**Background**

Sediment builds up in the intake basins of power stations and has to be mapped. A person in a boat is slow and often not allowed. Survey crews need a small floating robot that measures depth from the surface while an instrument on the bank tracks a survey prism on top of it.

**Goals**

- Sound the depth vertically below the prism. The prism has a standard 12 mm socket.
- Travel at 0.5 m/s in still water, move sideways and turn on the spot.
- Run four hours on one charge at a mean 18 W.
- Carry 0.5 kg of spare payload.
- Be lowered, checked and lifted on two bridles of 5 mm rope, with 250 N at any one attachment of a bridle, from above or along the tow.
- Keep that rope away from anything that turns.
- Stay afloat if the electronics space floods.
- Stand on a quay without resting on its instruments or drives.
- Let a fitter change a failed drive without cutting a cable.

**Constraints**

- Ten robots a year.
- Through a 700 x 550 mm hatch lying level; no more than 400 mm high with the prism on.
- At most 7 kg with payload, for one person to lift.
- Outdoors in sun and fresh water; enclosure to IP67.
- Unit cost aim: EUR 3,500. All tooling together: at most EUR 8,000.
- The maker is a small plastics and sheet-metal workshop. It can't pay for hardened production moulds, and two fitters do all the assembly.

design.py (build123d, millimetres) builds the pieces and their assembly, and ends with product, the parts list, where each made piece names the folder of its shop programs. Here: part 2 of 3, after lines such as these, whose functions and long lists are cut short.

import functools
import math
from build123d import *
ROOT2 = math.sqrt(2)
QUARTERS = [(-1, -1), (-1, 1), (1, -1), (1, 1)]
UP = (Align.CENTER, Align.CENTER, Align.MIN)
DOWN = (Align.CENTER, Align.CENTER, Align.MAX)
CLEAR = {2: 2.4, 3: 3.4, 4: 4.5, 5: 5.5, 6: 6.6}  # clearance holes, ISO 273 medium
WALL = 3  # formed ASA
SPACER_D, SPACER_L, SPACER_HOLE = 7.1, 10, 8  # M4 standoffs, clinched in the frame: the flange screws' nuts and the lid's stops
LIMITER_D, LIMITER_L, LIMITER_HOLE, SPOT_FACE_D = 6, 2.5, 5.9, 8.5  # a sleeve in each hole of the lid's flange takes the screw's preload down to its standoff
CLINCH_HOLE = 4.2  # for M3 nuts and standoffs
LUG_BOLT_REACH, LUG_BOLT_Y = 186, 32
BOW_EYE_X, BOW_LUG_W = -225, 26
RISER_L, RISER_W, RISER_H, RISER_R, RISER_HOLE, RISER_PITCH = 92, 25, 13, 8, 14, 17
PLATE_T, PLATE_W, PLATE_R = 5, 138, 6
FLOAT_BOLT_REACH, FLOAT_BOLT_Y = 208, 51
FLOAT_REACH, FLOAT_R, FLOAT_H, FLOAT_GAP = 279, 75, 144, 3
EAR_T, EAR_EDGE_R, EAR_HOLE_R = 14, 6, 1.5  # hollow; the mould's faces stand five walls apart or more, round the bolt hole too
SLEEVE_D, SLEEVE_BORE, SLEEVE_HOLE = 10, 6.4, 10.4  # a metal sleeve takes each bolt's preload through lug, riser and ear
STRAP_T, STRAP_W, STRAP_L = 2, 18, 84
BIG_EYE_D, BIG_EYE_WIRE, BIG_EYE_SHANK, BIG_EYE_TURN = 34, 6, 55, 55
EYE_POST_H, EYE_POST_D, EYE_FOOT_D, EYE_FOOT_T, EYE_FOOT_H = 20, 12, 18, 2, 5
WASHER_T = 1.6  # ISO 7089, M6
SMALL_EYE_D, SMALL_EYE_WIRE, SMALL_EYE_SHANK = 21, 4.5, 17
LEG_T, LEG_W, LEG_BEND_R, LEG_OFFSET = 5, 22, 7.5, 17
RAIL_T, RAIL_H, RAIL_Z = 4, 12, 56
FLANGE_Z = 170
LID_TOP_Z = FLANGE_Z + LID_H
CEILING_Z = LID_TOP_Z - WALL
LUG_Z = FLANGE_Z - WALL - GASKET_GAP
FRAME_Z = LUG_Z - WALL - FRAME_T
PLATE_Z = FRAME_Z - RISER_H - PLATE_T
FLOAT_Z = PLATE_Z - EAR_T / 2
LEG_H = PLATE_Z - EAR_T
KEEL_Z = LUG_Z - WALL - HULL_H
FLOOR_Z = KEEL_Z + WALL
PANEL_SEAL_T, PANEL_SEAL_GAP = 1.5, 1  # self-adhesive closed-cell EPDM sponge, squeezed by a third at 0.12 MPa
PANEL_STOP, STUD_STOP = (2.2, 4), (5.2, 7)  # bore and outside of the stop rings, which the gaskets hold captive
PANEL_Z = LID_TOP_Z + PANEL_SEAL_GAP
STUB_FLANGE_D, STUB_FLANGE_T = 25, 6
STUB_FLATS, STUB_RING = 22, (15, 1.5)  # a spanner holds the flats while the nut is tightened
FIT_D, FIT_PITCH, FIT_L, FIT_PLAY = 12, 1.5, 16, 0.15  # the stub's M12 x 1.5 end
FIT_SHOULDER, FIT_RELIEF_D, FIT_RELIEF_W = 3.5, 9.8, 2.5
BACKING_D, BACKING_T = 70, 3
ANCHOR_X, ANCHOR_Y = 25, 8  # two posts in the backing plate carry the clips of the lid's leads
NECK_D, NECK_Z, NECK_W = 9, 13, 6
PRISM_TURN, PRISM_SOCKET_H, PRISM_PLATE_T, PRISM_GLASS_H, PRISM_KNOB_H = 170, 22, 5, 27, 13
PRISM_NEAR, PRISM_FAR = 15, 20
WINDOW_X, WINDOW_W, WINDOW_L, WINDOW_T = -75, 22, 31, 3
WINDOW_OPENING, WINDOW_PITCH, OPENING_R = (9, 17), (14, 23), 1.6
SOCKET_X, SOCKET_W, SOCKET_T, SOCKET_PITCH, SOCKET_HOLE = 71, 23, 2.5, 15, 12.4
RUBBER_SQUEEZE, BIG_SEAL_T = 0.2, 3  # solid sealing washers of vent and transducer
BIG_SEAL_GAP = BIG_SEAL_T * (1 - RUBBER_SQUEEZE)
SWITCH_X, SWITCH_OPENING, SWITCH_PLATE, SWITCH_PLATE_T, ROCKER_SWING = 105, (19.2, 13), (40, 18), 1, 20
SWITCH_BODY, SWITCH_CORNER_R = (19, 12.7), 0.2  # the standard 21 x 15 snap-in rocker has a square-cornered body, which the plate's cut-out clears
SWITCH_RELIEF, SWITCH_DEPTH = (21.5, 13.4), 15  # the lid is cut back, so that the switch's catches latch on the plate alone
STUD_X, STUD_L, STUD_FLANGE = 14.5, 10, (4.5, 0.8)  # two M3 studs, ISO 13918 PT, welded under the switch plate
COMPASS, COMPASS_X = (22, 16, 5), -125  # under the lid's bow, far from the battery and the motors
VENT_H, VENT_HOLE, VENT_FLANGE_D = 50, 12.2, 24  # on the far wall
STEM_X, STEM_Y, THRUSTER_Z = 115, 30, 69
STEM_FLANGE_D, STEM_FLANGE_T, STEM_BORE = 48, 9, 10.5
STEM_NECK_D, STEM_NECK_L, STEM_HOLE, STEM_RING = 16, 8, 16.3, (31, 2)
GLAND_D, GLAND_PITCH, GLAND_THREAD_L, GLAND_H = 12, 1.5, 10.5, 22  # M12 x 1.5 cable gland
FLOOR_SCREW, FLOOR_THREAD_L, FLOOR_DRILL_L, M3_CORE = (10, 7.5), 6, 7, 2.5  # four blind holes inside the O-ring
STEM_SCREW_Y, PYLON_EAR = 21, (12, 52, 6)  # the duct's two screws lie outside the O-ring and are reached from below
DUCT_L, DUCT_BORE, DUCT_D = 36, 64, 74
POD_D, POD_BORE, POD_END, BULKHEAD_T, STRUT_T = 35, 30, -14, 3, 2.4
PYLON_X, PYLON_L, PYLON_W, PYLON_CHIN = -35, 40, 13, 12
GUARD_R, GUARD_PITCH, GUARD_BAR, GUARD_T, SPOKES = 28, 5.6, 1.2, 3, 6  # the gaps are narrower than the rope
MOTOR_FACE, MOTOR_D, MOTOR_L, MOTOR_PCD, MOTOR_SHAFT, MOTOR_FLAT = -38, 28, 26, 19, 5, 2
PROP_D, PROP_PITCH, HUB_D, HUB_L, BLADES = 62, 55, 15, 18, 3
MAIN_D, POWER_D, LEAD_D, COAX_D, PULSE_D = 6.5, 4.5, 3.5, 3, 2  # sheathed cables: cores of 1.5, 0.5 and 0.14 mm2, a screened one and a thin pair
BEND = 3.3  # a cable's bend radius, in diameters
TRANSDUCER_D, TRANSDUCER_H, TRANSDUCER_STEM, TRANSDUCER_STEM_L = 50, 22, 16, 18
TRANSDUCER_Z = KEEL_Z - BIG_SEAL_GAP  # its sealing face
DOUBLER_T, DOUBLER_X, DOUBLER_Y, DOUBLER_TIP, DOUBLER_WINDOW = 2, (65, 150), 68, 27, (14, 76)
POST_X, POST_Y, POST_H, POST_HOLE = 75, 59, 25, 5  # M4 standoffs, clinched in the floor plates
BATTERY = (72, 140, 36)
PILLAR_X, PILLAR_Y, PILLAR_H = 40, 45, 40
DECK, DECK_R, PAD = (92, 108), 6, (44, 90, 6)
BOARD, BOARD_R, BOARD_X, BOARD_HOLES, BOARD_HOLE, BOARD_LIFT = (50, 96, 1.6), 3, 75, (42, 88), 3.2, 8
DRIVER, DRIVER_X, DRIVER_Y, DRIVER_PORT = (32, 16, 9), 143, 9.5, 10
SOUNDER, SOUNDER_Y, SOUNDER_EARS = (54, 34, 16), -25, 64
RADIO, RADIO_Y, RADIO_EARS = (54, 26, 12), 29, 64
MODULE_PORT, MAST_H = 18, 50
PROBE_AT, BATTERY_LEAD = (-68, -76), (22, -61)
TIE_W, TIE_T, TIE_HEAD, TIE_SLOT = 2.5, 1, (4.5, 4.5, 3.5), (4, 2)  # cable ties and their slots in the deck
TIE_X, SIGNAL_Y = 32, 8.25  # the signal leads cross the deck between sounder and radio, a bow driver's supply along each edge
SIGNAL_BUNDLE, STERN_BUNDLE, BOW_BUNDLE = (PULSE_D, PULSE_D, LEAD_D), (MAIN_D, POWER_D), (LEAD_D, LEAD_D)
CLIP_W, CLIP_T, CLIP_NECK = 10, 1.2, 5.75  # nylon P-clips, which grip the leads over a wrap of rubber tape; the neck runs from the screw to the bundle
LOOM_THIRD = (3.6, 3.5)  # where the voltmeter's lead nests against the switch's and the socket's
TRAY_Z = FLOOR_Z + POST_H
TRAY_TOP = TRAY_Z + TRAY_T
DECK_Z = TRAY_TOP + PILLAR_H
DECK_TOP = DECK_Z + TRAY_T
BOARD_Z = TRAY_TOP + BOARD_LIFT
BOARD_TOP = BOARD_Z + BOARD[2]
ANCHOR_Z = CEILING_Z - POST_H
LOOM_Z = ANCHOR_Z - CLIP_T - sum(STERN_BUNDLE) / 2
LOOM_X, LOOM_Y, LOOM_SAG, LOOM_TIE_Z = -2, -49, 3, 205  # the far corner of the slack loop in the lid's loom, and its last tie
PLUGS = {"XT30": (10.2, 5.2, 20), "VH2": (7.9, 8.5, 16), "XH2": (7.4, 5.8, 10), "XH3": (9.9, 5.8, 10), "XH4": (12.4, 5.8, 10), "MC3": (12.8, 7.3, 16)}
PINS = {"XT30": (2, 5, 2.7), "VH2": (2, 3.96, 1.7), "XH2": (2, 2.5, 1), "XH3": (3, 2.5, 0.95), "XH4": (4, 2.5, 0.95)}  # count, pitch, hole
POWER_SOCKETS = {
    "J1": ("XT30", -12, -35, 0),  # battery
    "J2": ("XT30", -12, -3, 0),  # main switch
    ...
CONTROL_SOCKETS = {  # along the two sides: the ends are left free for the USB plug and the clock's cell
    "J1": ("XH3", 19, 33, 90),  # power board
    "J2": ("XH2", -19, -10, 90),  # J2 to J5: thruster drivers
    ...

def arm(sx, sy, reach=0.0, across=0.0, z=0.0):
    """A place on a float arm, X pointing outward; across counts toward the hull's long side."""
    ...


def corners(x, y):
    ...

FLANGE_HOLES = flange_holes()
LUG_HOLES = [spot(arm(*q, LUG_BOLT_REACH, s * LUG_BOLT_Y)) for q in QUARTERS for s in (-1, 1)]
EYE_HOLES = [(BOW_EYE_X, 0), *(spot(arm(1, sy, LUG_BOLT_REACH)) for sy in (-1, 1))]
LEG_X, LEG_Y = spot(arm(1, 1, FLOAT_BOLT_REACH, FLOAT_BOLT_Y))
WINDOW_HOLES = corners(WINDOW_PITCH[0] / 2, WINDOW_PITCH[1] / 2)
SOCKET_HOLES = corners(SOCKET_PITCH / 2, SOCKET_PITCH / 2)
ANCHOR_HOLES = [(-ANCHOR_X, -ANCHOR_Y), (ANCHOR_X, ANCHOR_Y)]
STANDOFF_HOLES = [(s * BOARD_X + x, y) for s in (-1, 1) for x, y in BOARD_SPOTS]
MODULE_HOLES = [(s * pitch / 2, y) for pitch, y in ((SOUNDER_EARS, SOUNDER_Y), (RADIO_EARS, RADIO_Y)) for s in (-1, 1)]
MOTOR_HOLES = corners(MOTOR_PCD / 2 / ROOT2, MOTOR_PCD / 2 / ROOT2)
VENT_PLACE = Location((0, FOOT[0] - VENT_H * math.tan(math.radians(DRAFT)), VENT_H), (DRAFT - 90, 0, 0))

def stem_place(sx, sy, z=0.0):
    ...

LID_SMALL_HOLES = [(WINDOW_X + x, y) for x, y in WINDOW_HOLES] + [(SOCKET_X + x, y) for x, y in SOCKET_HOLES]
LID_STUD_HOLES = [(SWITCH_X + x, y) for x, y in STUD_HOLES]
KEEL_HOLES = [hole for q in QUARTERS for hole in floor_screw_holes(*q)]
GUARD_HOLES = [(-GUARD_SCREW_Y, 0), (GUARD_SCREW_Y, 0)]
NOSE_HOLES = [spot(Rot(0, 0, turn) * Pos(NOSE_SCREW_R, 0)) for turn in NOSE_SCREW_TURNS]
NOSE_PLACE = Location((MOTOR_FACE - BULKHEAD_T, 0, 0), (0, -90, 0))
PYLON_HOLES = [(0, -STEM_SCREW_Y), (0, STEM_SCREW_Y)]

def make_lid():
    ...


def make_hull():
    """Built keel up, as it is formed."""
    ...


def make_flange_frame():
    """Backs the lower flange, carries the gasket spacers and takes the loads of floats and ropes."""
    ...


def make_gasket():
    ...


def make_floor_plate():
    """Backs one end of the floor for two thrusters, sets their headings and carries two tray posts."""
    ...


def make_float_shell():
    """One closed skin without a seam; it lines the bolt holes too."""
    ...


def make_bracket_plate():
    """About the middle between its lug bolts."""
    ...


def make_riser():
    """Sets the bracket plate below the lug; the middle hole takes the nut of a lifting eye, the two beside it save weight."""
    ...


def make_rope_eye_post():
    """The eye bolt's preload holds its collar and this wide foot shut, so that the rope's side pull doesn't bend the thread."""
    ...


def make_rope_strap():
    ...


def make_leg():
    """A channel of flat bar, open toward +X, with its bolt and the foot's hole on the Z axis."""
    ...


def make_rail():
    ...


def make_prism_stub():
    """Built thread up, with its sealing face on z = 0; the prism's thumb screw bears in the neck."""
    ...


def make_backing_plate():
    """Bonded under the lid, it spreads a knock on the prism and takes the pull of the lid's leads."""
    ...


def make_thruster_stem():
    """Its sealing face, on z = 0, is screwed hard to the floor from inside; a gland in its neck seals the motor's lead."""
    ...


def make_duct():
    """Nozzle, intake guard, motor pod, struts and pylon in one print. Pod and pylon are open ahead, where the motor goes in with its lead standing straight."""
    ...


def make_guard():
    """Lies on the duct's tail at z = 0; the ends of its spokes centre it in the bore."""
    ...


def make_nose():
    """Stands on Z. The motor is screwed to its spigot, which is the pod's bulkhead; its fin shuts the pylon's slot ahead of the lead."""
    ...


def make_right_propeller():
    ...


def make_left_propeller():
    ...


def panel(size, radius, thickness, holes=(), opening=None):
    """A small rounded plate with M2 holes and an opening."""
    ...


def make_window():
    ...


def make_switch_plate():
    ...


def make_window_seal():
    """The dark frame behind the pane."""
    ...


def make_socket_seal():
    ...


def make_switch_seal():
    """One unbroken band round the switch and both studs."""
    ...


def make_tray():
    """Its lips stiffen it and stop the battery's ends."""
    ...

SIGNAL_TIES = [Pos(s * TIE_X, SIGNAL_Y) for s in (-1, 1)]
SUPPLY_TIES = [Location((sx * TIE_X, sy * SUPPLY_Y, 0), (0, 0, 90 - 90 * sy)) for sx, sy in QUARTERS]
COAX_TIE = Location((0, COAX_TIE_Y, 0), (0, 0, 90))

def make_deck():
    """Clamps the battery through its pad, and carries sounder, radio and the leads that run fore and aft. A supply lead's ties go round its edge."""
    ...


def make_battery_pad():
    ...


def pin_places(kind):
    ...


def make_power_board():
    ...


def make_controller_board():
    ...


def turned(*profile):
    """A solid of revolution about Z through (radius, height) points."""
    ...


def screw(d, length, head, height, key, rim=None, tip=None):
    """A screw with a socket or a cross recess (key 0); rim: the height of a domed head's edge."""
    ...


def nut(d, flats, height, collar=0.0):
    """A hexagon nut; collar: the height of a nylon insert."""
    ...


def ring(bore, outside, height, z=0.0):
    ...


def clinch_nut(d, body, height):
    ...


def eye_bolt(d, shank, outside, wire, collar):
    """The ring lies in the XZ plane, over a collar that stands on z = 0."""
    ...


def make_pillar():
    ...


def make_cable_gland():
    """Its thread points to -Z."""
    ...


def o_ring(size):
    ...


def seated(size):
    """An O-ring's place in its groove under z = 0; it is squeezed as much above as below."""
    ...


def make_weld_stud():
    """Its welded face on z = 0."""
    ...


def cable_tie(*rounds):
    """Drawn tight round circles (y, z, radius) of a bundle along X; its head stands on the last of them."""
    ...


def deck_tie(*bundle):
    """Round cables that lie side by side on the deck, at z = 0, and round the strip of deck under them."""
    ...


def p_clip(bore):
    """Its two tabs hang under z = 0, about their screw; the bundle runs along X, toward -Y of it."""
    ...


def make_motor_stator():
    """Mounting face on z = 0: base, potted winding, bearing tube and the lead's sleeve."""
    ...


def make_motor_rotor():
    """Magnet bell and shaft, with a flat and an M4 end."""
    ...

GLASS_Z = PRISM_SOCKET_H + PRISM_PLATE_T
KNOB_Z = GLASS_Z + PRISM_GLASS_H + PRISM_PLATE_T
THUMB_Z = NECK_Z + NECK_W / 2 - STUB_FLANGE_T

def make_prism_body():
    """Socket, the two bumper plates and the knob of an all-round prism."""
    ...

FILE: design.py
def make_prism_glass():
    """Six corner cubes, their faces looking up and down in turn."""
    with BuildPart() as part:
        for turn, sizes, mode in ((0, (PRISM_FAR, PRISM_NEAR), Mode.ADD), (60, (PRISM_NEAR, PRISM_FAR), Mode.INTERSECT)):
            for size, z in zip(sizes, (0, PRISM_GLASS_H)):
                with BuildSketch(Plane.XY.offset(z)):
                    RegularPolygon(size, 3, major_radius=False, rotation=turn)
            loft(ruled=True, mode=mode)
        Hole(2)
    return part.part


def make_prism_tip():
    return turned((0, 0), (3.5, 0), (3.5, 4), (1, 7), (0, 7))


def make_thumb_screw():
    """Its tip on z = 0."""
    return turned((0, 0), (1.5, 0), (2, 0.5), (2, 9), (5.5, 9), (5.5, 19), (4.5, 20), (0, 20))


def make_voltmeter():
    """Its board lies under z = 0, against the inside of the lid; the digits' case stands in the opening."""
    with BuildPart() as part:
        with Locations((0, 0, -BOARD[2])):
            add(panel((WINDOW_W, WINDOW_L), 2, BOARD[2], WINDOW_HOLES))
        Box(8, 16, 10, align=DOWN)
        with BuildSketch():
            RectangleRounded(WINDOW_OPENING[0] - 0.6, WINDOW_OPENING[1] - 0.6, OPENING_R)
        extrude(amount=WALL - 1)
    return part.part


def make_voltmeter_display():
    with BuildPart() as part:
        Box(7, 15, 1, align=UP)
    return part.part


def make_charging_socket():
    with BuildPart() as part:
        add(panel((SOCKET_W, SOCKET_W), 2, SOCKET_T, SOCKET_HOLES))
        add(turned((0, -16), (6, -16), (6, SOCKET_T + 6), (0, SOCKET_T + 6)))
        with Locations((0, 0, SOCKET_T + 6)):
            Hole(4, 5)
    return part.part


def make_socket_cap():
    return turned((6, 0), (8, 0), (8, 7), (7, 8), (0, 8), (0, 6), (6, 6))


def make_switch_body():
    """Panel face on z = 0; the rocker's pivot lies 1 above it, and a catch at each end springs out under the plate."""
    end = SWITCH_OPENING[0] / 2
    with BuildPart() as part:
        add(panel((21, 15), 1, 2))
        for shorter, depth in ((0, SWITCH_PLATE_T / 2), (1.4, SWITCH_DEPTH)):
            with BuildSketch():
                Rectangle(SWITCH_BODY[0] - shorter, SWITCH_BODY[1])
            extrude(amount=-depth)
        with BuildSketch(Plane.XZ):
            Polygon((end - 1, -12), (end - 0.2, -11), (end + 0.5, -SWITCH_PLATE_T), (end - 0.1, -SWITCH_PLATE_T), (end - 1, -11), align=None)
            mirror(about=Plane.YZ)
        extrude(amount=2.5, both=True)
        with Locations((0, 0, -3)):
            Box(16.6, 10.2, 5, align=UP, mode=Mode.SUBTRACT)
        with Locations((0, 0, 1)):
            Cylinder(0.75, 12, rotation=(90, 0, 0), mode=Mode.SUBTRACT)
    return part.part


def make_switch_rocker():
    """About its pivot; a lower corner meets the body's floor at each end of the swing."""
    with BuildPart() as part:
        with BuildSketch(Plane.XZ):
            Polygon((-6, -3), (6, -3), (7.6, -0.5), (7.6, 2.8), (0, 2), (-7.6, 2.8), (-7.6, -0.5), align=None)
        extrude(amount=5, both=True)
        Cylinder(0.72, 11.8, rotation=(90, 0, 0))
    return part.part


def make_vent():
    with BuildPart() as part:
        with BuildSketch():
            RegularPolygon(17 / 2, 6, major_radius=False)
        extrude(amount=4.5)
        add(turned((0, -13), (5, -13), (6, -12), (6, 0), (VENT_FLANGE_D / 2, 0), (VENT_FLANGE_D / 2, 1.5), (8, 1.5), (8, 5), (6, 6), (0, 6)))
    return part.part


def make_transducer():
    """Sealing face on z = 0."""
    r, stem = TRANSDUCER_D / 2, TRANSDUCER_STEM / 2
    return turned((0, -TRANSDUCER_H), (r - 3, -TRANSDUCER_H), (r, 3 - TRANSDUCER_H), (r, 0),
                  (stem, 0), (stem, TRANSDUCER_STEM_L - 1), (stem - 1, TRANSDUCER_STEM_L), (0, TRANSDUCER_STEM_L))


def sealing_washer(bore, outside, thickness):
    """It grips its stem; squeezed, it stands on z = 0."""
    return ring(0.98 * bore, outside, thickness, -RUBBER_SQUEEZE * thickness / 2)


def block(size, radius=1.0, ears=0.0, ports=(), mast=None):
    """A cased module on z = 0, with screw ears, sockets with their plugs (x, kind) on top, and an antenna (x, height)."""
    with BuildPart() as part:
        Box(*size, align=UP)
        fillet(part.edges().filter_by(Axis.Y), radius)
        if ears:
            with BuildSketch():
                SlotCenterToCenter(ears, 9)
                with Locations((-ears / 2, 0), (ears / 2, 0)):
                    Circle(CLEAR[3] / 2, mode=Mode.SUBTRACT)
            extrude(amount=2)
        for x, kind in ports:
            with Locations((x, 0, size[2])):
                Box(PLUGS[kind][1], PLUGS[kind][0], PORT_H, align=UP)
        if mast:
            with Locations((mast[0], 0, size[2])):
                Cone(4.5, 3, mast[1], align=UP)
    return part.part


PORT_H = 8


def plug(kind):
    """A board socket with its plug in it; the rib is the key."""
    length, width, height = PLUGS[kind]
    with BuildPart() as part:
        Box(length, width, 0.6 * height, align=UP)
        Box(length - 1.2, width - 1.6, height, align=UP)
        with Locations((0, -width / 2 + 0.6)):
            Box(2, 1.2, 0.9 * height, align=UP)
        with Locations(*pin_places(kind)):
            Cylinder(PINS[kind][2] / 2 - 0.12, BOARD[2] + 1.2, align=DOWN)
    return part.part


# ---------------------------------------------------------------- cables and ropes
def lead(d, finish, *corners_):
    """A cable along straight runs, bent at a little over three diameters; a corner's fourth number is a larger radius, as in a loom."""
    points, radii = [Vector(c[:3]) for c in corners_], [max([BEND * d, *c[3:]]) for c in corners_]
    ways = [(b - a).normalized() for a, b in zip(points, points[1:])]
    through = [(points[0], ways[0])]
    for corner, radius, a, b in zip(points[1:], radii[1:], ways, ways[1:]):
        half = math.radians(a.get_angle(b)) / 2
        tangent, bulge = radius * math.tan(half), radius * (1 / math.cos(half) - 1)
        through += [(corner - a * tangent, a), (corner + (b - a).normalized() * bulge, (a + b).normalized()), (corner + b * tangent, b)]
    through.append((points[-1], ways[-1]))
    return {"d": d, "finish": finish, "through": [["hull", [round(v, 2) for v in p], [round(v, 3) for v in w]] for p, w in through]}


def arch(d, finish, start, end, z, *via):
    """A cable that rises from one socket, runs level at z and drops into the other."""
    return lead(d, finish, start, (*start[:2], z), *((*p, z) for p in via), (*end[:2], z), end)


def rope(finish, *points):
    """A rope laid smoothly through points."""
    points = [Vector(p) for p in points]
    ways = [(b - a).normalized() for a, b in zip(points, points[1:])]
    ways = [ways[0], *((a + b).normalized() for a, b in zip(ways, ways[1:])), ways[-1]]
    return {"d": ROPE_D, "finish": finish, "through": [["hull", [round(v, 2) for v in p], [round(v, 3) for v in w]] for p, w in zip(points, ways)]}


def knot(centre, toward, turns=2):
    """The turns of a knot about a rope that runs from centre to toward."""
    frame = Plane(centre, z_dir=Vector(toward) - Vector(centre))
    return [frame.from_local_coords((1.5 * ROPE_D * math.cos(k * math.pi / 2), 1.5 * ROPE_D * math.sin(k * math.pi / 2), (k / 4 - turns / 2) * 1.2 * ROPE_D)) for k in range(4 * turns + 1)]


ROPE_D = 5
TAN_KNOT, TAN_TAIL, TAN_LINE = (352, 0, 263), (351, 32, 310), [(480, 0, 325), (602, 0, 393)]
GREY_KNOTS, GREY_LINE = [(-248, 27, 195), (-365, 67, 250)], [(-435, 92, 296), (-495, 119, 340)]


def socket_top(board_x, sockets, name):
    kind, x, y, _ = sockets[name]
    return board_x + x, y, BOARD_TOP + PLUGS[kind][2]


def names(piece, *numbers):
    return [f"{piece}-{n}" for n in numbers]


def span(piece, first, last):
    return names(piece, *range(first, last + 1))


def put(copies, way, travel):
    return {"put": [copies] if isinstance(copies, str) else copies, "from": [round(v, 4) for v in way], "travel": travel}


if __name__ == "__main__":
    lid, hull, frame, gasket, floor_plate = make_lid(), make_hull(), make_flange_frame(), make_gasket(), make_floor_plate()
    shell, plate, riser, strap, leg, rail = make_float_shell(), make_bracket_plate(), make_riser(), make_rope_strap(), make_leg(), make_rail()
    duct, guard, nose, stem, stator, rotor = make_duct(), make_guard(), make_nose(), make_thruster_stem(), make_motor_stator(), make_motor_rotor()
    right_propeller, left_propeller, eye_post, gland, pillar = make_right_propeller(), make_left_propeller(), make_rope_eye_post(), make_cable_gland(), make_pillar()
    flange_screw, rail_screw, short_screw = (screw(4, length, 7.6, 2.2, 2.5, 0.4) for length in (10, 16, 8))
    stern_bolt, float_bolt, leg_bolt = (screw(6, length, 10.5, 3.3, 4, 0.5) for length in (40, 35, 40))
    lug_bolt, motor_screw, stem_screw = screw(6, 45, 10, 6, 5), screw(3, 10, 5.5, 3, 2.5), screw(3, 12, 5.5, 3, 2.5)
    guard_screw, board_screw, panel_screw = screw(2.9, 9.5, 5.5, 2.4, 0, 1.1, (0.3, 2.3)), screw(3, 6, 5.6, 2.4, 0, 1), screw(2, 12, 4, 1.6, 0, 0.7)
    washer6, wide_washer, washer5, washer4, washer3 = ring(6.4, 12, WASHER_T), ring(6.4, 18, WASHER_T), ring(5.3, 10, 1), ring(4.3, 9, 0.8), ring(3.2, 7, 0.5)
    thin12, lock6, lock5, lock4, lock2 = nut(12, 18, 6), nut(6, 10, 5.2, 1.8), nut(5, 8, 4.7, 1.5), nut(4, 7, 3.2, 1.8), nut(2, 4, 1.6, 0.6)
    stem_seal, panel_stop, stud_stop = o_ring(STEM_RING), ring(*PANEL_STOP, PANEL_SEAL_GAP), ring(*STUD_STOP, PANEL_SEAL_GAP)
    limiter, weld_stud, lock3 = ring(CLEAR[4], LIMITER_D, LIMITER_L), make_weld_stud(), nut(3, 5.5, 2.4, 1.6)
    signal_tie, supply_tie = deck_tie(*SIGNAL_BUNDLE), deck_tie(POWER_D)
    loom_tie = cable_tie((-sum(STERN_BUNDLE) / 2, 0, POWER_D / 2), (0, 0, MAIN_D / 2), (-LOOM_THIRD[0], LOOM_THIRD[1], LEAD_D / 2))
    clinch3, standoff, spacer, post = clinch_nut(3, 6.3, 1.5), ring(3, CLINCH_HOLE, 10), ring(4, SPACER_D, SPACER_L), ring(4, SPACER_D, POST_H)
    lug_sleeve, riser_sleeve, ear_sleeve = (ring(SLEEVE_BORE, SLEEVE_D, length) for length in (WALL, RISER_H, EAR_T))
    big_eye, small_eye = eye_bolt(6, BIG_EYE_SHANK, BIG_EYE_D, BIG_EYE_WIRE, EYE_POST_D), eye_bolt(5, SMALL_EYE_SHANK, SMALL_EYE_D, SMALL_EYE_WIRE, 11)
    driver = block(DRIVER, ports=[(-DRIVER_PORT, "VH2"), (0, "XH2"), (DRIVER_PORT, "MC3")])
    plugs = {kind: plug(kind) for kind in PINS}

    FLIP = Rot(180, 0, 0)
    PLATE_TOP = PLATE_Z + PLATE_T
    lug_bolts = [(q, s * LUG_BOLT_Y, LUG_Z + STRAP_T * (q[0] < 0)) for q in QUARTERS for s in (-1, 1)]
    float_bolts = [(q, s * FLOAT_BOLT_Y, LEG_H - LEG_T * (s > 0)) for q in QUARTERS for s in (-1, 1)]
    eye_places = [Pos(BOW_EYE_X, 0), *(arm(1, sy, LUG_BOLT_REACH) for sy in (-1, 1))]
    legs = [Location((sx * LEG_X, sy * LEG_Y, 0), (0, 0, 90 * sy)) for sx, sy in QUARTERS]
    stems = [stem_place(*q, KEEL_Z) for q in QUARTERS]
    pylon_ears = [s * Pos(x, y, -STEM_FLANGE_T - PYLON_EAR[2]) * FLIP for s in stems for x, y in PYLON_HOLES]
    thrusters = [s * Pos(-PYLON_X, 0, THRUSTER_Z - KEEL_Z) for s in stems]
    guards = [t * Plane.YZ.offset(DUCT_L / 2).location for t in thrusters]
    motors = [t * Location((MOTOR_FACE, 0, 0), (0, 90, 0)) for t in thrusters]
    noses = [t * NOSE_PLACE for t in thrusters]
    prism = Location((0, 0, LID_TOP_Z + STUB_FLANGE_T), (0, 0, PRISM_TURN))
    vent = Pos(0, 0, FLANGE_Z) * VENT_PLACE
    switch = Pos(SWITCH_X, 0, PANEL_Z + SWITCH_PLATE_T)
    panel_seats = [Pos(x0 + x, y, PANEL_Z + t) for x0, t, holes in ((WINDOW_X, WINDOW_T, WINDOW_HOLES), (SOCKET_X, SOCKET_T, SOCKET_HOLES)) for x, y in holes]
    sockets = [(board, name, kind, Location((x0 + x, y, BOARD_TOP), (0, 0, turn)))
               for board, x0, table in (("Power board-1", BOARD_X, POWER_SOCKETS), ("Controller board-1", -BOARD_X, CONTROL_SOCKETS)) for name, (kind, x, y, turn) in table.items()]
    plugs_of = lambda wanted: [place * plugs[kind] for _, _, kind, place in sockets if kind == wanted]

    assembly = Compound(children=[
        Pos(0, 0, LUG_Z - WALL) * FLIP * hull,  # Hull-1
        Pos(0, 0, FLANGE_Z) * lid,  # Lid-1
        Pos(0, 0, FRAME_Z) * frame,  # Flange frame-1
        Pos(0, 0, LUG_Z) * gasket,  # Gasket-1
        *[Pos(x, y, FRAME_Z) * spacer for x, y in FLANGE_HOLES],  # Gasket spacer
        *[Pos(x, y, FLANGE_Z - WALL) * limiter for x, y in FLANGE_HOLES],  # Lid sleeve
        *[Pos(x, y, FLANGE_Z - WALL + LIMITER_L) * flange_screw for x, y in FLANGE_HOLES],  # Flange screw
        *[arm(*q, LUG_BOLT_REACH, 0, PLATE_TOP) * riser for q in QUARTERS],  # Riser
        *[arm(*q, LUG_BOLT_REACH, 0, PLATE_Z) * plate for q in QUARTERS],  # Bracket plate
        *[arm(*q, FLOAT_REACH, 0, FLOAT_Z) * shell for q in QUARTERS],  # Float shell
        *[Pos(x, y, LUG_Z - WALL) * lug_sleeve for x, y in LUG_HOLES + EYE_HOLES],  # Lug sleeve
        *[Pos(x, y, PLATE_TOP) * riser_sleeve for x, y in LUG_HOLES],  # Riser sleeve
        *[arm(*q, FLOAT_BOLT_REACH, y, LEG_H) * ear_sleeve for q, y, z in float_bolts],  # Ear sleeve
        *[arm(-1, sy, LUG_BOLT_REACH, 0, LUG_Z) * Rot(0, 0, 90) * strap for sy in (-1, 1)],  # Rope strap
        *[arm(*q, LUG_BOLT_REACH, y, z + WASHER_T) * lug_bolt for q, y, z in lug_bolts if q[0] < 0],  # Lug bolt
        *[arm(*q, LUG_BOLT_REACH, y, z + WASHER_T) * stern_bolt for q, y, z in lug_bolts if q[0] > 0],  # Stern lug bolt
        *[arm(*q, LUG_BOLT_REACH, y, z) * washer6 for q, y, z in lug_bolts],  # Washer M6
        *[arm(*q, LUG_BOLT_REACH, y, PLATE_Z - WASHER_T) * washer6 for q, y, z in lug_bolts],  # Washer M6
        *[arm(*q, LUG_BOLT_REACH, y, PLATE_Z - WASHER_T) * FLIP * lock6 for q, y, z in lug_bolts],  # Lock nut M6
        *[arm(*q, FLOAT_BOLT_REACH, y, PLATE_TOP + WASHER_T) * float_bolt for q, y, z in float_bolts if y < 0],  # Float bolt
        *[Pos(-LEG_X, sy * LEG_Y, PLATE_TOP + WASHER_T) * leg_bolt for sy in (-1, 1)],  # Leg bolt
        *[arm(*q, FLOAT_BOLT_REACH, y, PLATE_TOP) * wide_washer for q, y, z in float_bolts if q[0] < 0 or y < 0],  # Wide washer
        *[arm(*q, FLOAT_BOLT_REACH, y, z - WASHER_T) * wide_washer for q, y, z in float_bolts],  # Wide washer
        *[arm(*q, FLOAT_BOLT_REACH, y, z - WASHER_T) * FLIP * lock6 for q, y, z in float_bolts],  # Lock nut M6
        *[Location((LEG_X, sy * LEG_Y, PLATE_TOP + EYE_POST_H), (0, 0, -sy * BIG_EYE_TURN)) * big_eye for sy in (-1, 1)],  # Rope eye
        *[Pos(LEG_X, sy * LEG_Y, PLATE_TOP) * eye_post for sy in (-1, 1)],  # Rope eye post
        *[Pos(0, 0, LUG_Z) * p * small_eye for p in eye_places],  # Lifting eye
        *[Pos(0, 0, FRAME_Z - 1) * p * washer5 for p in eye_places],  # Washer M5
        *[Pos(0, 0, FRAME_Z - 1) * p * FLIP * lock5 for p in eye_places],  # Lock nut M5
        *[p * leg for p in legs],  # Leg
        *[Location((0, sy * (LEG_Y - LEG_OFFSET), RAIL_Z), (-90 * sy, 0, 0)) * rail for sy in (-1, 1)],  # Rail
        *[p * Location((RAIL_T - LEG_OFFSET, 0, RAIL_Z), (0, 90, 0)) * rail_screw for p in legs],  # Rail screw
        *[p * Location((-LEG_OFFSET - LEG_T, 0, RAIL_Z), (0, -90, 0)) * lock4 for p in legs],  # Lock nut M4
        *[t * duct for t in thrusters],  # Duct
        *[m * stator for m in motors],  # Motor stator
        *[m * rotor for m in motors],  # Motor rotor
        *[n * nose for n in noses],  # Nose
        *[n * Pos(x, y, BULKHEAD_T) * motor_screw for n in noses for x, y in MOTOR_HOLES],  # Motor screw
        *[n * Pos(x, y, GUARD_T) * guard_screw for n in noses for x, y in NOSE_HOLES],  # Nose screw
        *[motors[k] * Pos(0, 0, MOTOR_L) * right_propeller for k in (0, 3)],  # Right propeller
        *[motors[k] * Pos(0, 0, MOTOR_L) * left_propeller for k in (1, 2)],  # Left propeller
        *[m * Pos(0, 0, MOTOR_L + HUB_L) * washer4 for m in motors],  # Washer M4
        *[m * Pos(0, 0, MOTOR_L + HUB_L + 0.8) * lock4 for m in motors],  # Lock nut M4
        *[g * guard for g in guards],  # Guard
        *[g * Pos(x, y, GUARD_T) * guard_screw for g in guards for x, y in GUARD_HOLES],  # Guard screw
        *[s * stem for s in stems],  # Thruster stem
        *[e * washer3 for e in pylon_ears],  # Washer M3
        *[e * Pos(0, 0, 0.5) * stem_screw for e in pylon_ears],  # Stem screw
        *[s * seated(STEM_RING) * stem_seal for s in stems],  # Stem seal
        *[s * Pos(0, 0, STEM_NECK_L) * gland for s in stems],  # Cable gland
        *[Location((0, 0, FLOOR_Z), (0, 0, turn)) * floor_plate for turn in (180, 0)],  # Floor plate
        *[Pos(x, y, FLOOR_Z + DOUBLER_T) * motor_screw for x, y in KEEL_HOLES],  # Floor screw
        Pos(0, 0, TRANSDUCER_Z) * make_transducer(),  # Transducer-1
        Pos(0, 0, TRANSDUCER_Z) * sealing_washer(TRANSDUCER_STEM, 32, BIG_SEAL_T),  # Transducer seal-1
        Pos(0, 0, FLOOR_Z) * ring(17, 30, 3),  # Washer M16-1
        Pos(0, 0, FLOOR_Z + 3) * nut(16, 24, 8),  # Nut M16-1
        Pos(*PROBE_AT, FLOOR_Z) * block((20, 8, 4)),  # Leak probe-1
        *[Pos(x, y, FLOOR_Z) * post for x, y in corners(POST_X, POST_Y)],  # Tray post
        Pos(0, 0, TRAY_Z) * make_tray(),  # Tray-1
        *[Pos(x, y, TRAY_TOP) * short_screw for x, y in corners(POST_X, POST_Y)],  # Tray screw
        *[Pos(x, y, TRAY_Z) * standoff for x, y in STANDOFF_HOLES],  # Standoff
        Pos(BOARD_X, 0, BOARD_Z) * make_power_board(),  # Power board-1
        Pos(-BOARD_X, 0, BOARD_Z) * make_controller_board(),  # Controller board-1
        *plugs_of("XT30"),  # XT30 connector
        *plugs_of("VH2"),  # VH2 connector
        *plugs_of("XH2"),  # XH2 connector
        *plugs_of("XH3"),  # XH3 connector
        *plugs_of("XH4"),  # XH4 connector
        *[Pos(x, y, BOARD_TOP) * board_screw for x, y in STANDOFF_HOLES],  # Screw M3
        *[Pos(x, y, TRAY_Z) * FLIP * board_screw for x, y in corners(PILLAR_X, PILLAR_Y)],  # Screw M3
        *[Pos(x, y, DECK_TOP) * board_screw for x, y in corners(PILLAR_X, PILLAR_Y)],  # Screw M3
        *[Pos(x, y, DECK_TOP + 2) * board_screw for x, y in MODULE_HOLES],  # Screw M3
        *[Location((sx * DRIVER_X, sy * DRIVER_Y, TRAY_TOP), (0, 0, 90 - 90 * sx)) * driver for sx, sy in QUARTERS],  # Motor driver
        Pos(0, 0, TRAY_TOP) * Rot(0, 0, 90) * block((BATTERY[1], BATTERY[0], BATTERY[2]), 4),  # Battery-1
        *[Pos(x, y, TRAY_TOP) * pillar for x, y in corners(PILLAR_X, PILLAR_Y)],  # Pillar
        Pos(0, 0, DECK_Z - PAD[2]) * make_battery_pad(),  # Battery pad-1
        Pos(0, 0, DECK_Z) * make_deck(),  # Deck-1
        *[Pos(x, y, DECK_Z) * FLIP * clinch3 for x, y in MODULE_HOLES],  # Deck nut
        *[Pos(0, 0, DECK_TOP) * p * signal_tie for p in SIGNAL_TIES],  # Signal tie
        *[Pos(0, 0, DECK_TOP) * p * supply_tie for p in SUPPLY_TIES],  # Supply tie
        Pos(0, 0, DECK_TOP) * COAX_TIE * deck_tie(COAX_D),  # Coax tie-1
        Pos(0, SOUNDER_Y, DECK_TOP) * block(SOUNDER, 2, SOUNDER_EARS, [(-MODULE_PORT, "XH4"), (MODULE_PORT, "XH2")]),  # Echo sounder-1
        Pos(0, RADIO_Y, DECK_TOP) * block(RADIO, 2, RADIO_EARS, [(-MODULE_PORT, "XH4")], (MODULE_PORT, MAST_H)),  # Radio-1
        Pos(COMPASS_X, 0, CEILING_Z) * FLIP * block(COMPASS, ports=[(0, "XH4")]),  # Compass-1
        Pos(0, -BATTERY_LEAD[1], TRAY_TOP + BATTERY[2]) * block((40, 10, 10), 3),  # Desiccant-1
        Pos(0, 0, LID_TOP_Z) * FLIP * make_prism_stub(),  # Prism stub-1
        Pos(0, 0, LID_TOP_Z) * FLIP * seated(STUB_RING) * o_ring(STUB_RING),  # Stub seal-1
        Pos(0, 0, CEILING_Z - BACKING_T) * make_backing_plate(),  # Backing plate-1
        Pos(0, 0, CEILING_Z - BACKING_T) * FLIP * thin12,  # Stub nut-1
        *[Pos(x, y, CEILING_Z) * FLIP * post for x, y in ANCHOR_HOLES],  # Clip post
        Location((*ANCHOR_HOLES[0], ANCHOR_Z), (0, 0, 180)) * p_clip(sum(BOW_BUNDLE)),  # Bow cable clip-1
        Pos(*ANCHOR_HOLES[1], ANCHOR_Z) * p_clip(sum(STERN_BUNDLE)),  # Stern cable clip-1
        *[Pos(x, y, ANCHOR_Z - 2 * CLIP_T) * FLIP * short_screw for x, y in ANCHOR_HOLES],  # Clip screw
        Pos(ANCHOR_X, LOOM_Y, LOOM_Z - LOOM_SAG) * loom_tie,  # Loom tie-1
        Pos(*socket_top(BOARD_X, POWER_SOCKETS, "J2")[:2], LOOM_TIE_Z) * Rot(0, 0, 90) * Rot(0, 90, 0) * loom_tie,  # Loom tie-2
        prism * make_prism_body(),  # Prism body-1

        prism * Pos(0, 0, GLASS_Z) * make_prism_glass(),  # Prism glass-1
        prism * Pos(0, 0, KNOB_Z + PRISM_KNOB_H) * make_prism_tip(),  # Prism tip-1
        prism * Location((NECK_D / 2, 0, THUMB_Z), (0, 90, 0)) * make_thumb_screw(),  # Thumb screw-1
        Pos(WINDOW_X, 0, LID_TOP_Z) * make_window_seal(),  # Window seal-1
        Pos(WINDOW_X, 0, PANEL_Z) * make_window(),  # Window-1
        Pos(WINDOW_X, 0, CEILING_Z) * make_voltmeter(),  # Voltmeter-1
        Pos(WINDOW_X, 0, LID_TOP_Z - 1) * make_voltmeter_display(),  # Voltmeter display-1
        *[Pos(WINDOW_X + x, y, CEILING_Z - BOARD[2]) * FLIP * lock2 for x, y in WINDOW_HOLES],  # Lock nut M2
        Pos(SOCKET_X, 0, LID_TOP_Z) * make_socket_seal(),  # Socket seal-1
        Pos(SOCKET_X, 0, PANEL_Z) * make_charging_socket(),  # Charging socket-1
        Pos(SOCKET_X, 0, PANEL_Z + SOCKET_T) * make_socket_cap(),  # Socket cap-1
        *[Pos(x, y, LID_TOP_Z) * panel_stop for x, y in LID_SMALL_HOLES],  # Panel spacer
        *[p * panel_screw for p in panel_seats],  # Screw M2
        *[Pos(SOCKET_X + x, y, CEILING_Z) * FLIP * lock2 for x, y in SOCKET_HOLES],  # Lock nut M2
        Pos(SWITCH_X, 0, LID_TOP_Z) * make_switch_seal(),  # Switch seal-1
        Pos(SWITCH_X, 0, PANEL_Z) * make_switch_plate(),  # Switch plate-1
        *[Pos(x, y, PANEL_Z) * weld_stud for x, y in LID_STUD_HOLES],  # Weld stud
        *[Pos(x, y, LID_TOP_Z) * stud_stop for x, y in LID_STUD_HOLES],  # Stud spacer
        *[Pos(x, y, CEILING_Z) * FLIP * washer3 for x, y in LID_STUD_HOLES],  # Washer M3
        *[Pos(x, y, CEILING_Z - 0.5) * FLIP * lock3 for x, y in LID_STUD_HOLES],  # Lock nut M3
        switch * make_switch_body(),  # Switch body-1
        switch * Location((0, 0, 1), (0, ROCKER_SWING / 2, 0)) * make_switch_rocker(),  # Switch rocker-1
        vent * sealing_washer(FIT_D, VENT_FLANGE_D, BIG_SEAL_T),  # Lid fitting seal-1
        vent * Pos(0, 0, BIG_SEAL_GAP) * make_vent(),  # Vent-1
        vent * Pos(0, 0, -WALL) * FLIP * thin12,  # Vent nut-1
    ])

    # ---- pieces
    BLUE, YELLOW, STEEL, TAN, GREY = "#3a9bf5", "#f0c030", "stainless steel", "#b0906c fabric", "#7c8577 fabric"
    made = lambda name, material, finish, **more: {name: {"folder": name.lower().replace(" ", "_"), "material": material, "finish": finish, **more}}
    a4 = lambda name, **more: {"bought": name, "material": "stainless steel 316", "finish": STEEL, **more}
    unit = lambda name, finish, grams, **more: {"bought": name, "finish": finish, "grams": grams, **more}
    thread = lambda male, d, pitch, start, end: {"male": male, "d": d, "pitch": pitch, "from": list(start), "to": list(end)}
    on_z = lambda male, d, pitch, z0, z1, x=0, y=0: thread(male, d, pitch, (x, y, z0), (x, y, z1))
    rubber = lambda name: {"bought": name, "material": "rubber EPDM", "finish": "black rubber"}
    nylon = lambda name: {"bought": name, "material": "PA6", "finish": "white plastic"}
    oring = lambda size: rubber("ORING {}x{}".format(*size))
    sleeve = lambda length: {"bought": f"round spacer {SLEEVE_D} x {SLEEVE_BORE} x {length}, anodised", "material": "aluminium 6061-T6", "finish": "aluminium"}
    stem_threads = [on_z(False, GLAND_D, GLAND_PITCH, STEM_NECK_L, STEM_NECK_L - GLAND_THREAD_L), *(on_z(False, 3, 0.5, 0, -FLOOR_THREAD_L, *p) for p in corners(*FLOOR_SCREW)),
                    *(on_z(False, 3, 0.5, 0, -STEM_FLANGE_T, *p) for p in PYLON_HOLES)]
    MOTOR = "underwater brushless motor 2216, bell 28 across, 300 KV, 12 V 30 W, potted winding, two stainless ball bearings"
    PRISM, SWITCH, METER = "360 degree survey prism with 12 mm socket", "sealed snap-in rocker switch 21 x 15 with panel gasket, 12 V 16 A, IP67", "LED voltmeter module 5 to 30 V 0.2 W"
    pieces = {
        **made("Hull", "ASA", f"{BLUE} plastic"), **made("Lid", "ASA", f"{BLUE} plastic"), **made("Float shell", "HDPE", f"{YELLOW} plastic"),
        **made("Flange frame", "aluminium 5052-H32", f"{BLUE} paint"), **made("Bracket plate", "aluminium 6061-T6", f"{BLUE} paint"),
        **made("Gasket", "foam", "black foam"), **made("Rope eye post", "aluminium 6061-T6", "aluminium"), **made("Riser", "acetal (POM)", f"{BLUE} plastic"),
        **made("Rope strap", "stainless steel 316", STEEL), **made("Leg", "aluminium 5052-H32", "aluminium"), **made("Rail", "aluminium 5052-H32", "aluminium"),
        **made("Duct", "PA12", "black plastic"), **made("Nose", "PA12", "black plastic"), **made("Guard", "PA12", "black plastic"),
        **made("Right propeller", "PA12", "black plastic"), **made("Left propeller", "PA12", "black plastic"),
        **made("Thruster stem", "aluminium 6061-T6", "black anodised", threads=stem_threads),
        **made("Prism stub", "aluminium 6061-T6", "black anodised", threads=[on_z(True, FIT_D, FIT_PITCH, FIT_SHOULDER + FIT_RELIEF_W, FIT_L)]),
        **made("Floor plate", "aluminium 5052-H32", "aluminium"), **made("Tray", "aluminium 5052-H32", "aluminium"), **made("Deck", "aluminium 5052-H32", "aluminium"),
        **made("Battery pad", "foam", "dark grey foam"), **made("Power board", "FR4", "green plastic"), **made("Controller board", "FR4", "green plastic"),
        **made("Window", "acrylic", "clear"), **made("Switch plate", "stainless steel 316", STEEL), **made("Backing plate", "aluminium 5052-H32", "aluminium"),
        **made("Window seal", "foam", "black foam"), **made("Socket seal", "foam", "black foam"), **made("Switch seal", "foam", "black foam"),
        "Lid sleeve": a4(f"knurled compression limiter {LIMITER_D} x {CLEAR[4]} x {LIMITER_L}"),
        "Flange screw": a4("ISO7380 M4x10"), "Gasket spacer": a4(f"STANDOFF M4x{SPACER_L}"), "Tray post": a4(f"STANDOFF M4x{POST_H}"),
        "Lug bolt": a4("ISO4762 M6x45"), "Stern lug bolt": a4("ISO7380 M6x40"), "Float bolt": a4("ISO7380 M6x35"), "Leg bolt": a4("ISO7380 M6x40"),
        "Lug sleeve": sleeve(WALL), "Riser sleeve": sleeve(RISER_H), "Ear sleeve": sleeve(EAR_T),
        "Rail screw": a4("ISO7380 M4x16"), "Tray screw": a4("ISO7380 M4x8"), "Motor screw": a4("ISO4762 M3x10"), "Floor screw": a4("ISO4762 M3x10"),
        "Stem screw": a4("ISO4762 M3x12"), "Guard screw": a4("TAPPING 2.9x9.5"), "Nose screw": a4("TAPPING 2.9x9.5"), "Screw M3": a4("ISO7045 M3x6"),
        "Screw M2": a4("self-sealing pan head screw M2 x 12, with a seal under its head", threads=[on_z(True, 2, 0.4, 0, -12)]),
        "Lock nut M6": a4("ISO7040 M6"), "Lock nut M5": a4("ISO7040 M5"), "Lock nut M4": a4("ISO10511 M4"), "Lock nut M3": a4("ISO10511 M3"), "Lock nut M2": a4("ISO10511 M2"),
        "Stub nut": a4("ISO4035 M12x1.5"), "Vent nut": a4("ISO4035 M12x1.5"), "Nut M16": a4("ISO4035 M16x1.5"),
        "Washer M3": a4("ISO7089 M3"), "Washer M4": a4("ISO7089 M4"), "Washer M5": a4("ISO7089 M5"), "Washer M6": a4("ISO7089 M6"), "Washer M16": a4("ISO7089 M16"),
        "Wide washer": a4("wide washer ISO 7093, 6.4 x 18 x 1.6"), "Deck nut": a4("CLINCH M3"), "Standoff": a4("STANDOFF M3x10"),
        "Cable gland": {"bought": "GLAND M12", "material": "PA6", "finish": "black plastic"},  # IP68, for cables of 3 to 6.5, with its own sealing ring
        "Stem seal": oring(STEM_RING), "Stub seal": oring(STUB_RING),
        **{name: a4(f"round spacer {outside} x {bore} x {PANEL_SEAL_GAP}") for name, (bore, outside) in (("Panel spacer", PANEL_STOP), ("Stud spacer", STUD_STOP))},
        "Weld stud": a4(f"weld stud ISO 13918 PT M3 x {STUD_L}", threads=[on_z(True, 3, 0.5, -1.5, -STUD_L)]),
        "Clip post": a4(f"STANDOFF M4x{POST_H}"), "Clip screw": a4("ISO7380 M4x8"),
        "Bow cable clip": nylon(f"P-clip cable clamp for a bundle of {sum(BOW_BUNDLE):g}"), "Stern cable clip": nylon(f"P-clip cable clamp for a bundle of {sum(STERN_BUNDLE):g}"),
        **{name: nylon(f"cable tie {TIE_W} x 100, for the {use}") for name, use in (("Signal tie", "signal leads"), ("Supply tie", "supply leads"), ("Coax tie", "screened lead"), ("Loom tie", "loom"))},
        "Rope eye": a4("collar eye bolt M6 x 55, A4-70, 22 mm eye", threads=[on_z(True, 6, 1, 0, -BIG_EYE_SHANK)]),
        "Lifting eye": a4("collar eye bolt M5, 12 mm eye", threads=[on_z(True, 5, 0.8, 0, -SMALL_EYE_SHANK)]),
        "Pillar": unit("hexagon spacer M3 x 40, aluminium", "aluminium", 2.5, material="aluminium 6061-T6", threads=[on_z(False, 3, 0.5, 0, 10), on_z(False, 3, 0.5, PILLAR_H, PILLAR_H - 10)]),
        "Transducer seal": unit("sealing washer for M16, 32 x 3", "black rubber", 2, material="rubber EPDM"),
        "Motor stator": unit(MOTOR, "black plastic", 36, threads=[on_z(False, 3, 0.5, 0, 5.5, x, y) for x, y in MOTOR_HOLES]),
        "Motor rotor": unit(MOTOR, STEEL, 28, material="stainless steel 316", threads=[on_z(True, 4, 0.7, MOTOR_L + HUB_L - 1, MOTOR_L + HUB_L + 6.5)]),
        "Motor driver": unit("reversing sensorless brushless driver 12 V 5 A, phase current limit set to 2.5 A, stall cut-out, keyed 8 A screw-terminal motor plug", "#26458c plastic", 16),
        "Battery": unit("LiFePO4 battery pack 12.8 V 6 Ah, 4 x 32700, with 15 A protection circuit and thermistor", "#2f6f4f plastic", 620),
        "Transducer": unit("through-hull echo sounder transducer 200 kHz, M16 x 1.5 stem", "black plastic", 130, threads=[on_z(True, 16, 1.5, 0, TRANSDUCER_STEM_L)]),
        "Echo sounder": unit("single-beam echo sounder module 200 kHz, 5 V 1.5 W", "dark grey plastic", 55),
        "Radio": unit("920 MHz radio modem with antenna, 5 V 0.5 W", "dark grey plastic", 40),
        "Compass": unit("tilt and heading sensor module 5 V 0.1 W", "#7a2230 plastic", 5),
        "Leak probe": unit("water leak probe, two contacts", "white plastic", 2), "Desiccant": unit("silica gel sachet 5 g", "white plastic", 5),
        "XT30 connector": unit("XT30 board socket with plug, 15 A", "#e8b020 plastic", 3), "VH2 connector": unit("JST VH 2-way board socket with plug, 10 A", "white plastic", 1.5),
        **{f"XH{n} connector": unit(f"JST XH {n}-way board socket with plug, 3 A", "white plastic", 0.3 * n) for n in (2, 3, 4)},
        "Prism body": unit(PRISM, "black plastic", 60, threads=[thread(False, 4, 0.7, (12, 0, THUMB_Z), (6, 0, THUMB_Z))]),
        "Prism glass": unit(PRISM, "#55585c plastic", 65, material="glass"),
        "Prism tip": unit(PRISM, STEEL, 2),
        "Thumb screw": unit("thumb screw M4 x 9 with plastic knob", "black plastic", 3, threads=[on_z(True, 4, 0.7, 0, 9)]),
        "Voltmeter": unit(METER, "black plastic", 5), "Voltmeter display": unit(METER, "#ff6a6a plastic", 0.2),
        "Charging socket": unit("sealed square-flange charging socket, 2-way 5 A, IP68", "black plastic", 9, threads=[on_z(True, 12, 1, SOCKET_T, SOCKET_T + 6)]),
        "Socket cap": unit("sealing cap M12 x 1 with its gasket", "black plastic", 2, threads=[on_z(False, 12, 1, 0, 6)]),
        "Switch body": unit(SWITCH, "black plastic", 5), "Switch rocker": unit(SWITCH, "black plastic", 1),
        "Vent": unit("membrane vent plug M12 x 1.5, IP68", "black plastic", 3, threads=[on_z(True, 12, 1.5, 0, -13)]),
        "Lid fitting seal": unit("sealing washer for M12, 24 x 3", "black rubber", 1.2, material="rubber EPDM"),
    }

    # ---- what moves and what is joined
    THRUSTERS = ["bow near thruster", "bow far thruster", "stern near thruster", "stern far thruster"]
    PROPELLERS = ["Right propeller-1", "Left propeller-1", "Left propeller-2", "Right propeller-2"]
    SCREWS = len(FLANGE_HOLES)
    DECK_TIES = [*span("Signal tie", 1, 2), *span("Supply tie", 1, 4), "Coax tie-1"]
    axes = [tuple(Plane(t).x_dir) for t in thrusters]
    socket_copies = [(board, f"{kind} connector-{[s[2] for s in sockets[:k + 1]].count(kind)}") for k, (board, _, kind, _) in enumerate(sockets)]
    joins = [
        # Self-clinching: the sheet flows into a knurl and an undercut.
        *([n, "Flange frame-1", "press"] for n in span("Gasket spacer", 1, SCREWS)), *([f"Tray post-{k}", f"Floor plate-{(k + 1) // 2}", "press"] for k in range(1, 5)),
        *([n, "Tray-1", "press"] for n in span("Standoff", 1, 8)), *([n, "Deck-1", "press"] for n in span("Deck nut", 1, 4)),
        *([n, "Backing plate-1", "press"] for n in span("Clip post", 1, 2)),
        *([n, "Lid-1", "press"] for n in span("Lid sleeve", 1, SCREWS)),  # knurled
        ["Gasket-1", "Hull-1", "glue"], *([f"{fitting} seal-1", "Lid-1", "glue"] for fitting in ("Window", "Socket", "Switch")),  # by their own adhesive backs
        ["Backing plate-1", "Lid-1", "glue"],  # epoxy
        *([copy, board, "solder"] for board, copy in socket_copies),  # only the socket is soldered; its plug pulls out
        *([n, "Tray-1", "glue"] for n in span("Motor driver", 1, 4)),  # heat-conducting tape
        ["Leak probe-1", "Hull-1", "glue"], ["Compass-1", "Lid-1", "glue"], ["Desiccant-1", "Battery-1", "glue"], ["Battery pad-1", "Deck-1", "glue"],  # double-sided tape
        *([n, "Switch plate-1", "weld"] for n in span("Weld stud", 1, 2)),  # by capacitor discharge, through a template; the plate's face stays whole
        ["Switch body-1", "Switch plate-1", "snap"],
        *([n, "Deck-1", "tie"] for n in DECK_TIES),
        ["Voltmeter display-1", "Voltmeter-1", "glue"],  # one bought module, its digits cast in their case
    ]

    # ---- order of assembly
    # M6 bolts take 7 N m and M5 eyes 4, metal on metal through their sleeves: the bolt seats of frame and bracket plates are bare, and go together with jointing paste.
    # The tow eye's 5.8 kN hold its post shut up to 14.7 N m; the 250 N tow gives 8.8.
    # Flange screws are plain and greased. They take 1.2 N m, crosswise in two rounds: the gasket is shut at 0.07, and the rest goes from head through sleeve to standoff.
    # Floor screws take 0.6, the stub's nut 3, stem, nose and clip screws 0.2. The M3 screws, clip screws and thin nuts take a plastic-safe thread locker.
    # The lock nuts of window, socket and switch plate are run down until the fitting lands on its stop rings, and no further.
    # The sealing washers of vent and transducer are squeezed by a fifth: the nut is turned on by that much from first touch.
    # Each motor is screwed to its nose and slid into the pod from ahead, its lead standing straight in the pylon's slot.
    # The lead goes straight up through stem and gland; then the gland is tightened and the plug screwed on.
    # A motor or a duct comes off the same way back, with nothing cut, and the stem stays sealed to the hull.
    # The tied leads have a plug at each end, so the deck lifts off the battery with them; only the screened lead's tie is cut.
    TOP, BOTTOM = (0, 0, 1), (0, 0, -1)
    back = lambda way: tuple(-v for v in way)
    first = lambda *copies: {"put": list(copies)}
    tied = lambda copies: {"put": copies, "in_place": "tied"}
    order = [first("Hull-1"),
             {"group": "frame", "steps": [first("Flange frame-1"), put(span("Gasket spacer", 1, SCREWS), BOTTOM, 15)]}, put("@frame", BOTTOM, 80), put("Gasket-1", TOP, 20)]
    for k in (1, 2):
        order += [{"group": f"floor plate {k}", "steps": [first(f"Floor plate-{k}"), put(span("Tray post", 2 * k - 1, 2 * k), BOTTOM, 30)]}, put(f"@floor plate {k}", TOP, 80)]
    for k in range(1, 5):
        order += [{"group": f"stem {k}", "steps": [first(f"Thruster stem-{k}"), put(f"Stem seal-{k}", TOP, 15)]}, put(f"@stem {k}", BOTTOM, 20),
                  put(span("Floor screw", 4 * k - 3, 4 * k), TOP, 80)]
    order += [put(span("Cable gland", 1, 4), TOP, 80), put("Leak probe-1", TOP, 80),
              {"group": "transducer", "steps": [first("Transducer-1"), put("Transducer seal-1", TOP, 25)]}, put("@transducer", BOTTOM, 30),
              put("Washer M16-1", TOP, 80), put("Nut M16-1", TOP, 80)]
    for k, way in enumerate(axes, 1):
        order += [{"group": f"motor {k}", "steps": [
            first(f"Nose-{k}"), put([f"Motor stator-{k}", f"Motor rotor-{k}"], way, 20), put(span("Motor screw", 4 * k - 3, 4 * k), back(way), 35)]}]
        order += [{"group": f"thruster {k}", "steps": [
            first(f"Duct-{k}"), put(f"@motor {k}", back(way), 70), put(span("Nose screw", 3 * k - 2, 3 * k), back(way), 30),
            put(PROPELLERS[k - 1], way, 40), put(f"Washer M4-{k}", way, 20), put(f"Lock nut M4-{k + 4}", way, 20),
            put(f"Guard-{k}", way, 10), put(span("Guard screw", 2 * k - 1, 2 * k), way, 15)]}, put(f"@thruster {k}", BOTTOM, 20),
            put(span("Washer M3", 2 * k - 1, 2 * k), BOTTOM, 60), put(span("Stem screw", 2 * k - 1, 2 * k), BOTTOM, 60)]
    order += [{"group": board[:-2].lower(), "steps": [first(board), put([c for b, c in socket_copies if b == board], TOP, 10)]} for board in ("Power board-1", "Controller board-1")]
    order += [
        {"group": "deck", "steps": [first("Deck-1"), put(span("Deck nut", 1, 4), BOTTOM, 10), put("Battery pad-1", BOTTOM, 10),
                                    put(["Echo sounder-1", "Radio-1"], TOP, 20), put(span("Screw M3", 17, 20), TOP, 30)]},
        {"group": "tray", "steps": [first("Tray-1"), put(span("Standoff", 1, 8), BOTTOM, 15),
                                    put(span("Pillar", 1, 4), TOP, 20), put(span("Screw M3", 9, 12), BOTTOM, 15), put(span("Motor driver", 1, 4), TOP, 20),
                                    put("@power board", TOP, 40), put("@controller board", TOP, 40), put(span("Screw M3", 1, 8), TOP, 40)]},
        put("@tray", TOP, 60), put(span("Tray screw", 1, 4), TOP, 60), put("Battery-1", TOP, 60), put("Desiccant-1", TOP, 20), put("@deck", TOP, 20), put(span("Screw M3", 13, 16), TOP, 20),
        tied(DECK_TIES),
        put(span("Lug sleeve", 1, 11), TOP, 20), put(span("Lifting eye", 1, 3), TOP, 25), put(span("Washer M5", 1, 3), BOTTOM, 20), put(span("Lock nut M5", 1, 3), BOTTOM, 20),
        put(span("Rope strap", 1, 2), TOP, 20), put(span("Washer M6", 1, 8), TOP, 20), put(span("Lug bolt", 1, 4) + span("Stern lug bolt", 1, 4), TOP, 50),
        put(span("Riser", 1, 4), BOTTOM, 45), put(span("Riser sleeve", 1, 8), BOTTOM, 45),
        put(span("Bracket plate", 1, 4), BOTTOM, 25), put(span("Washer M6", 9, 16), BOTTOM, 20), put(span("Lock nut M6", 1, 8), BOTTOM, 20),
        *(put(f"Float shell-{k}", (sx / ROOT2, sy / ROOT2, 0), 50) for k, (sx, sy) in enumerate(QUARTERS, 1)),
        put(span("Wide washer", 1, 6) + span("Rope eye post", 1, 2), TOP, 30), put(span("Float bolt", 1, 4) + span("Leg bolt", 1, 2), TOP, 45), put(span("Rope eye", 1, 2), TOP, 55),
        put(span("Ear sleeve", 1, 8), BOTTOM, 40), put(span("Leg", 1, 4), BOTTOM, 20), put(names("Wide washer", 7, 9, 11, 13), BOTTOM, 150), put(names("Lock nut M6", 9, 11, 13, 15), BOTTOM, 150)]
    for k, sy in enumerate((-1, 1), 1):
        order += [{"put": names(piece, before + 2 * k, before + 4 + 2 * k), "path": [[0, 0, -60], [0, 120 * sy, 0]]} for piece, before in (("Wide washer", 6), ("Lock nut M6", 8))]
        order += [put(f"Rail-{k}", (0, sy, 0), 35), put(names("Rail screw", k, k + 2), (0, sy, 0), 30), put(names("Lock nut M4", k, k + 2), (0, -sy, 0), 12)]
    vent_way = tuple(Plane(vent).z_dir)
    order += [
        {"group": "stub", "steps": [first("Prism stub-1"), put("Stub seal-1", BOTTOM, 30)]},
        {"group": "backing plate", "steps": [first("Backing plate-1"), put(span("Clip post", 1, 2), TOP, 30)]},
        {"group": "switch plate", "steps": [first("Switch plate-1"), put(span("Weld stud", 1, 2), BOTTOM, 15)]},
        {"group": "lid", "steps": [
            first("Lid-1"), put(span("Lid sleeve", 1, SCREWS), TOP, 10),
            put("@backing plate", BOTTOM, 30), put("@stub", TOP, 30), put("Stub nut-1", BOTTOM, 30), put("Compass-1", BOTTOM, 30),
            put(["Window seal-1", "Socket seal-1", "Switch seal-1"], TOP, 10), put(span("Panel spacer", 1, 8) + span("Stud spacer", 1, 2), TOP, 10),
            put("@switch plate", TOP, 20), put(span("Washer M3", 9, 10), BOTTOM, 30), put(span("Lock nut M3", 1, 2), BOTTOM, 30),
            put(["Window-1", "Charging socket-1"], TOP, 25), put(["Voltmeter-1", "Voltmeter display-1"], BOTTOM, 30),
            put(span("Screw M2", 1, 8), TOP, 15), put(span("Lock nut M2", 1, 8), BOTTOM, 30),
            put("Socket cap-1", TOP, 12), put(["Switch body-1", "Switch rocker-1"], TOP, 25),
            put("Lid fitting seal-1", vent_way, 10), put("Vent-1", vent_way, 20), put("Vent nut-1", back(vent_way), 20),
            put(["Bow cable clip-1", "Stern cable clip-1"], BOTTOM, 30), put(span("Clip screw", 1, 2), BOTTOM, 30), tied(span("Loom tie", 1, 2))]},
        put("@lid", TOP, 100), put(span("Flange screw", 1, SCREWS), TOP, 20),
        put(["Prism body-1", "Prism glass-1", "Prism tip-1"], TOP, 30), put("Thumb screw-1", tuple(Plane(prism).x_dir), 15)]

    # ---- electrics
    # 12.8 V, 11 A at most: battery > power board J1 > 15 A fuse > J2 > lid switch > switched rail, in 1.5 mm2. The switch is the stop: it cuts all drives.
    #   Switched rail > a 4 A fuse each > J3 to J6 > four drivers > 8 A plugs > three-core leads through the glands > motors, in 0.5 mm2.
    #   Each driver measures its phase current, holds it to 2.5 A when starting, reversing or fouled, and switches a stalled motor off.
    #   Switched rail > 0.5 A fuse > J8 > voltmeter; switched rail > 1 A fuse > converter.
    # 14.6 V, 2 A, charging: lid socket > J7 > 3 A fuse > battery, ahead of the switch, in 0.5 mm2.
    # 5 V, 1 A, from the converter, which limits its own current: J9 > controller J1. Controller J2 to J5 > drivers' signals, J6 > echo sounder > transducer,
    #   J7 > radio, J8 > compass, J9 > leak probe. The motors have no brakes or encoders.
    # Each cable is one sheath with all its cores. Leads that run fore and aft are tied to the deck; the lid's four are clipped under its crown, and the three
    # that go to the power board are tied into one loom. No free length between plugs, ties and clips reaches the gasket.
    # The lid's leads let it rise 100 before they are unplugged at the boards; they are drawn with square runs
    power = lambda name: socket_top(BOARD_X, POWER_SOCKETS, name)
    control = lambda name: socket_top(-BOARD_X, CONTROL_SOCKETS, name)
    port = lambda sx, sy, k: (sx * (DRIVER_X + k * DRIVER_PORT), sy * DRIVER_Y, TRAY_TOP + DRIVER[2] + PORT_H)
    RED, BLACK, WHITE = "red rubber", "black rubber", "light grey rubber"
    LOW_LANE, MOTOR_LANE, POWER_LANE, MAIN_LANE, DECK_LANE = 174, 178, 187, 208, 224  # heights of the cable runs
    KEEL_LANE = TRANSDUCER_Z + TRANSDUCER_STEM_L + 10
    sounder_z, radio_z = DECK_TOP + SOUNDER[2] + PORT_H, DECK_TOP + RADIO[2] + PORT_H
    on_deck = lambda d: DECK_TOP + d / 2
    signal_y = [SIGNAL_Y - sum(SIGNAL_BUNDLE) / 2 + sum(SIGNAL_BUNDLE[:k]) + d / 2 for k, d in enumerate(SIGNAL_BUNDLE)]
    edge, (plug_x, plug_y, _) = DECK[0] / 2, power("J2")
    main_y, bow_y = ANCHOR_Y - CLIP_NECK - POWER_D - MAIN_D / 2, CLIP_NECK + LEAD_D - ANCHOR_Y
    meter_z = ANCHOR_Z - CLIP_T - LEAD_D / 2
    loop = lambda out, up: [(x, y, LOOM_Z - LOOM_SAG + up, BEND * MAIN_D + wider)
                            for x, y, wider in ((LOOM_X - out, LOOM_Y - out, out), (plug_x + out, LOOM_Y - out, out), (plug_x + out, plug_y + up, up))]
    branch = lambda out, up, z, end: [*loop(out, up), (plug_x + out, plug_y + up, z), (*end[:2], z), end]
    beside = sum(STERN_BUNDLE) / 2
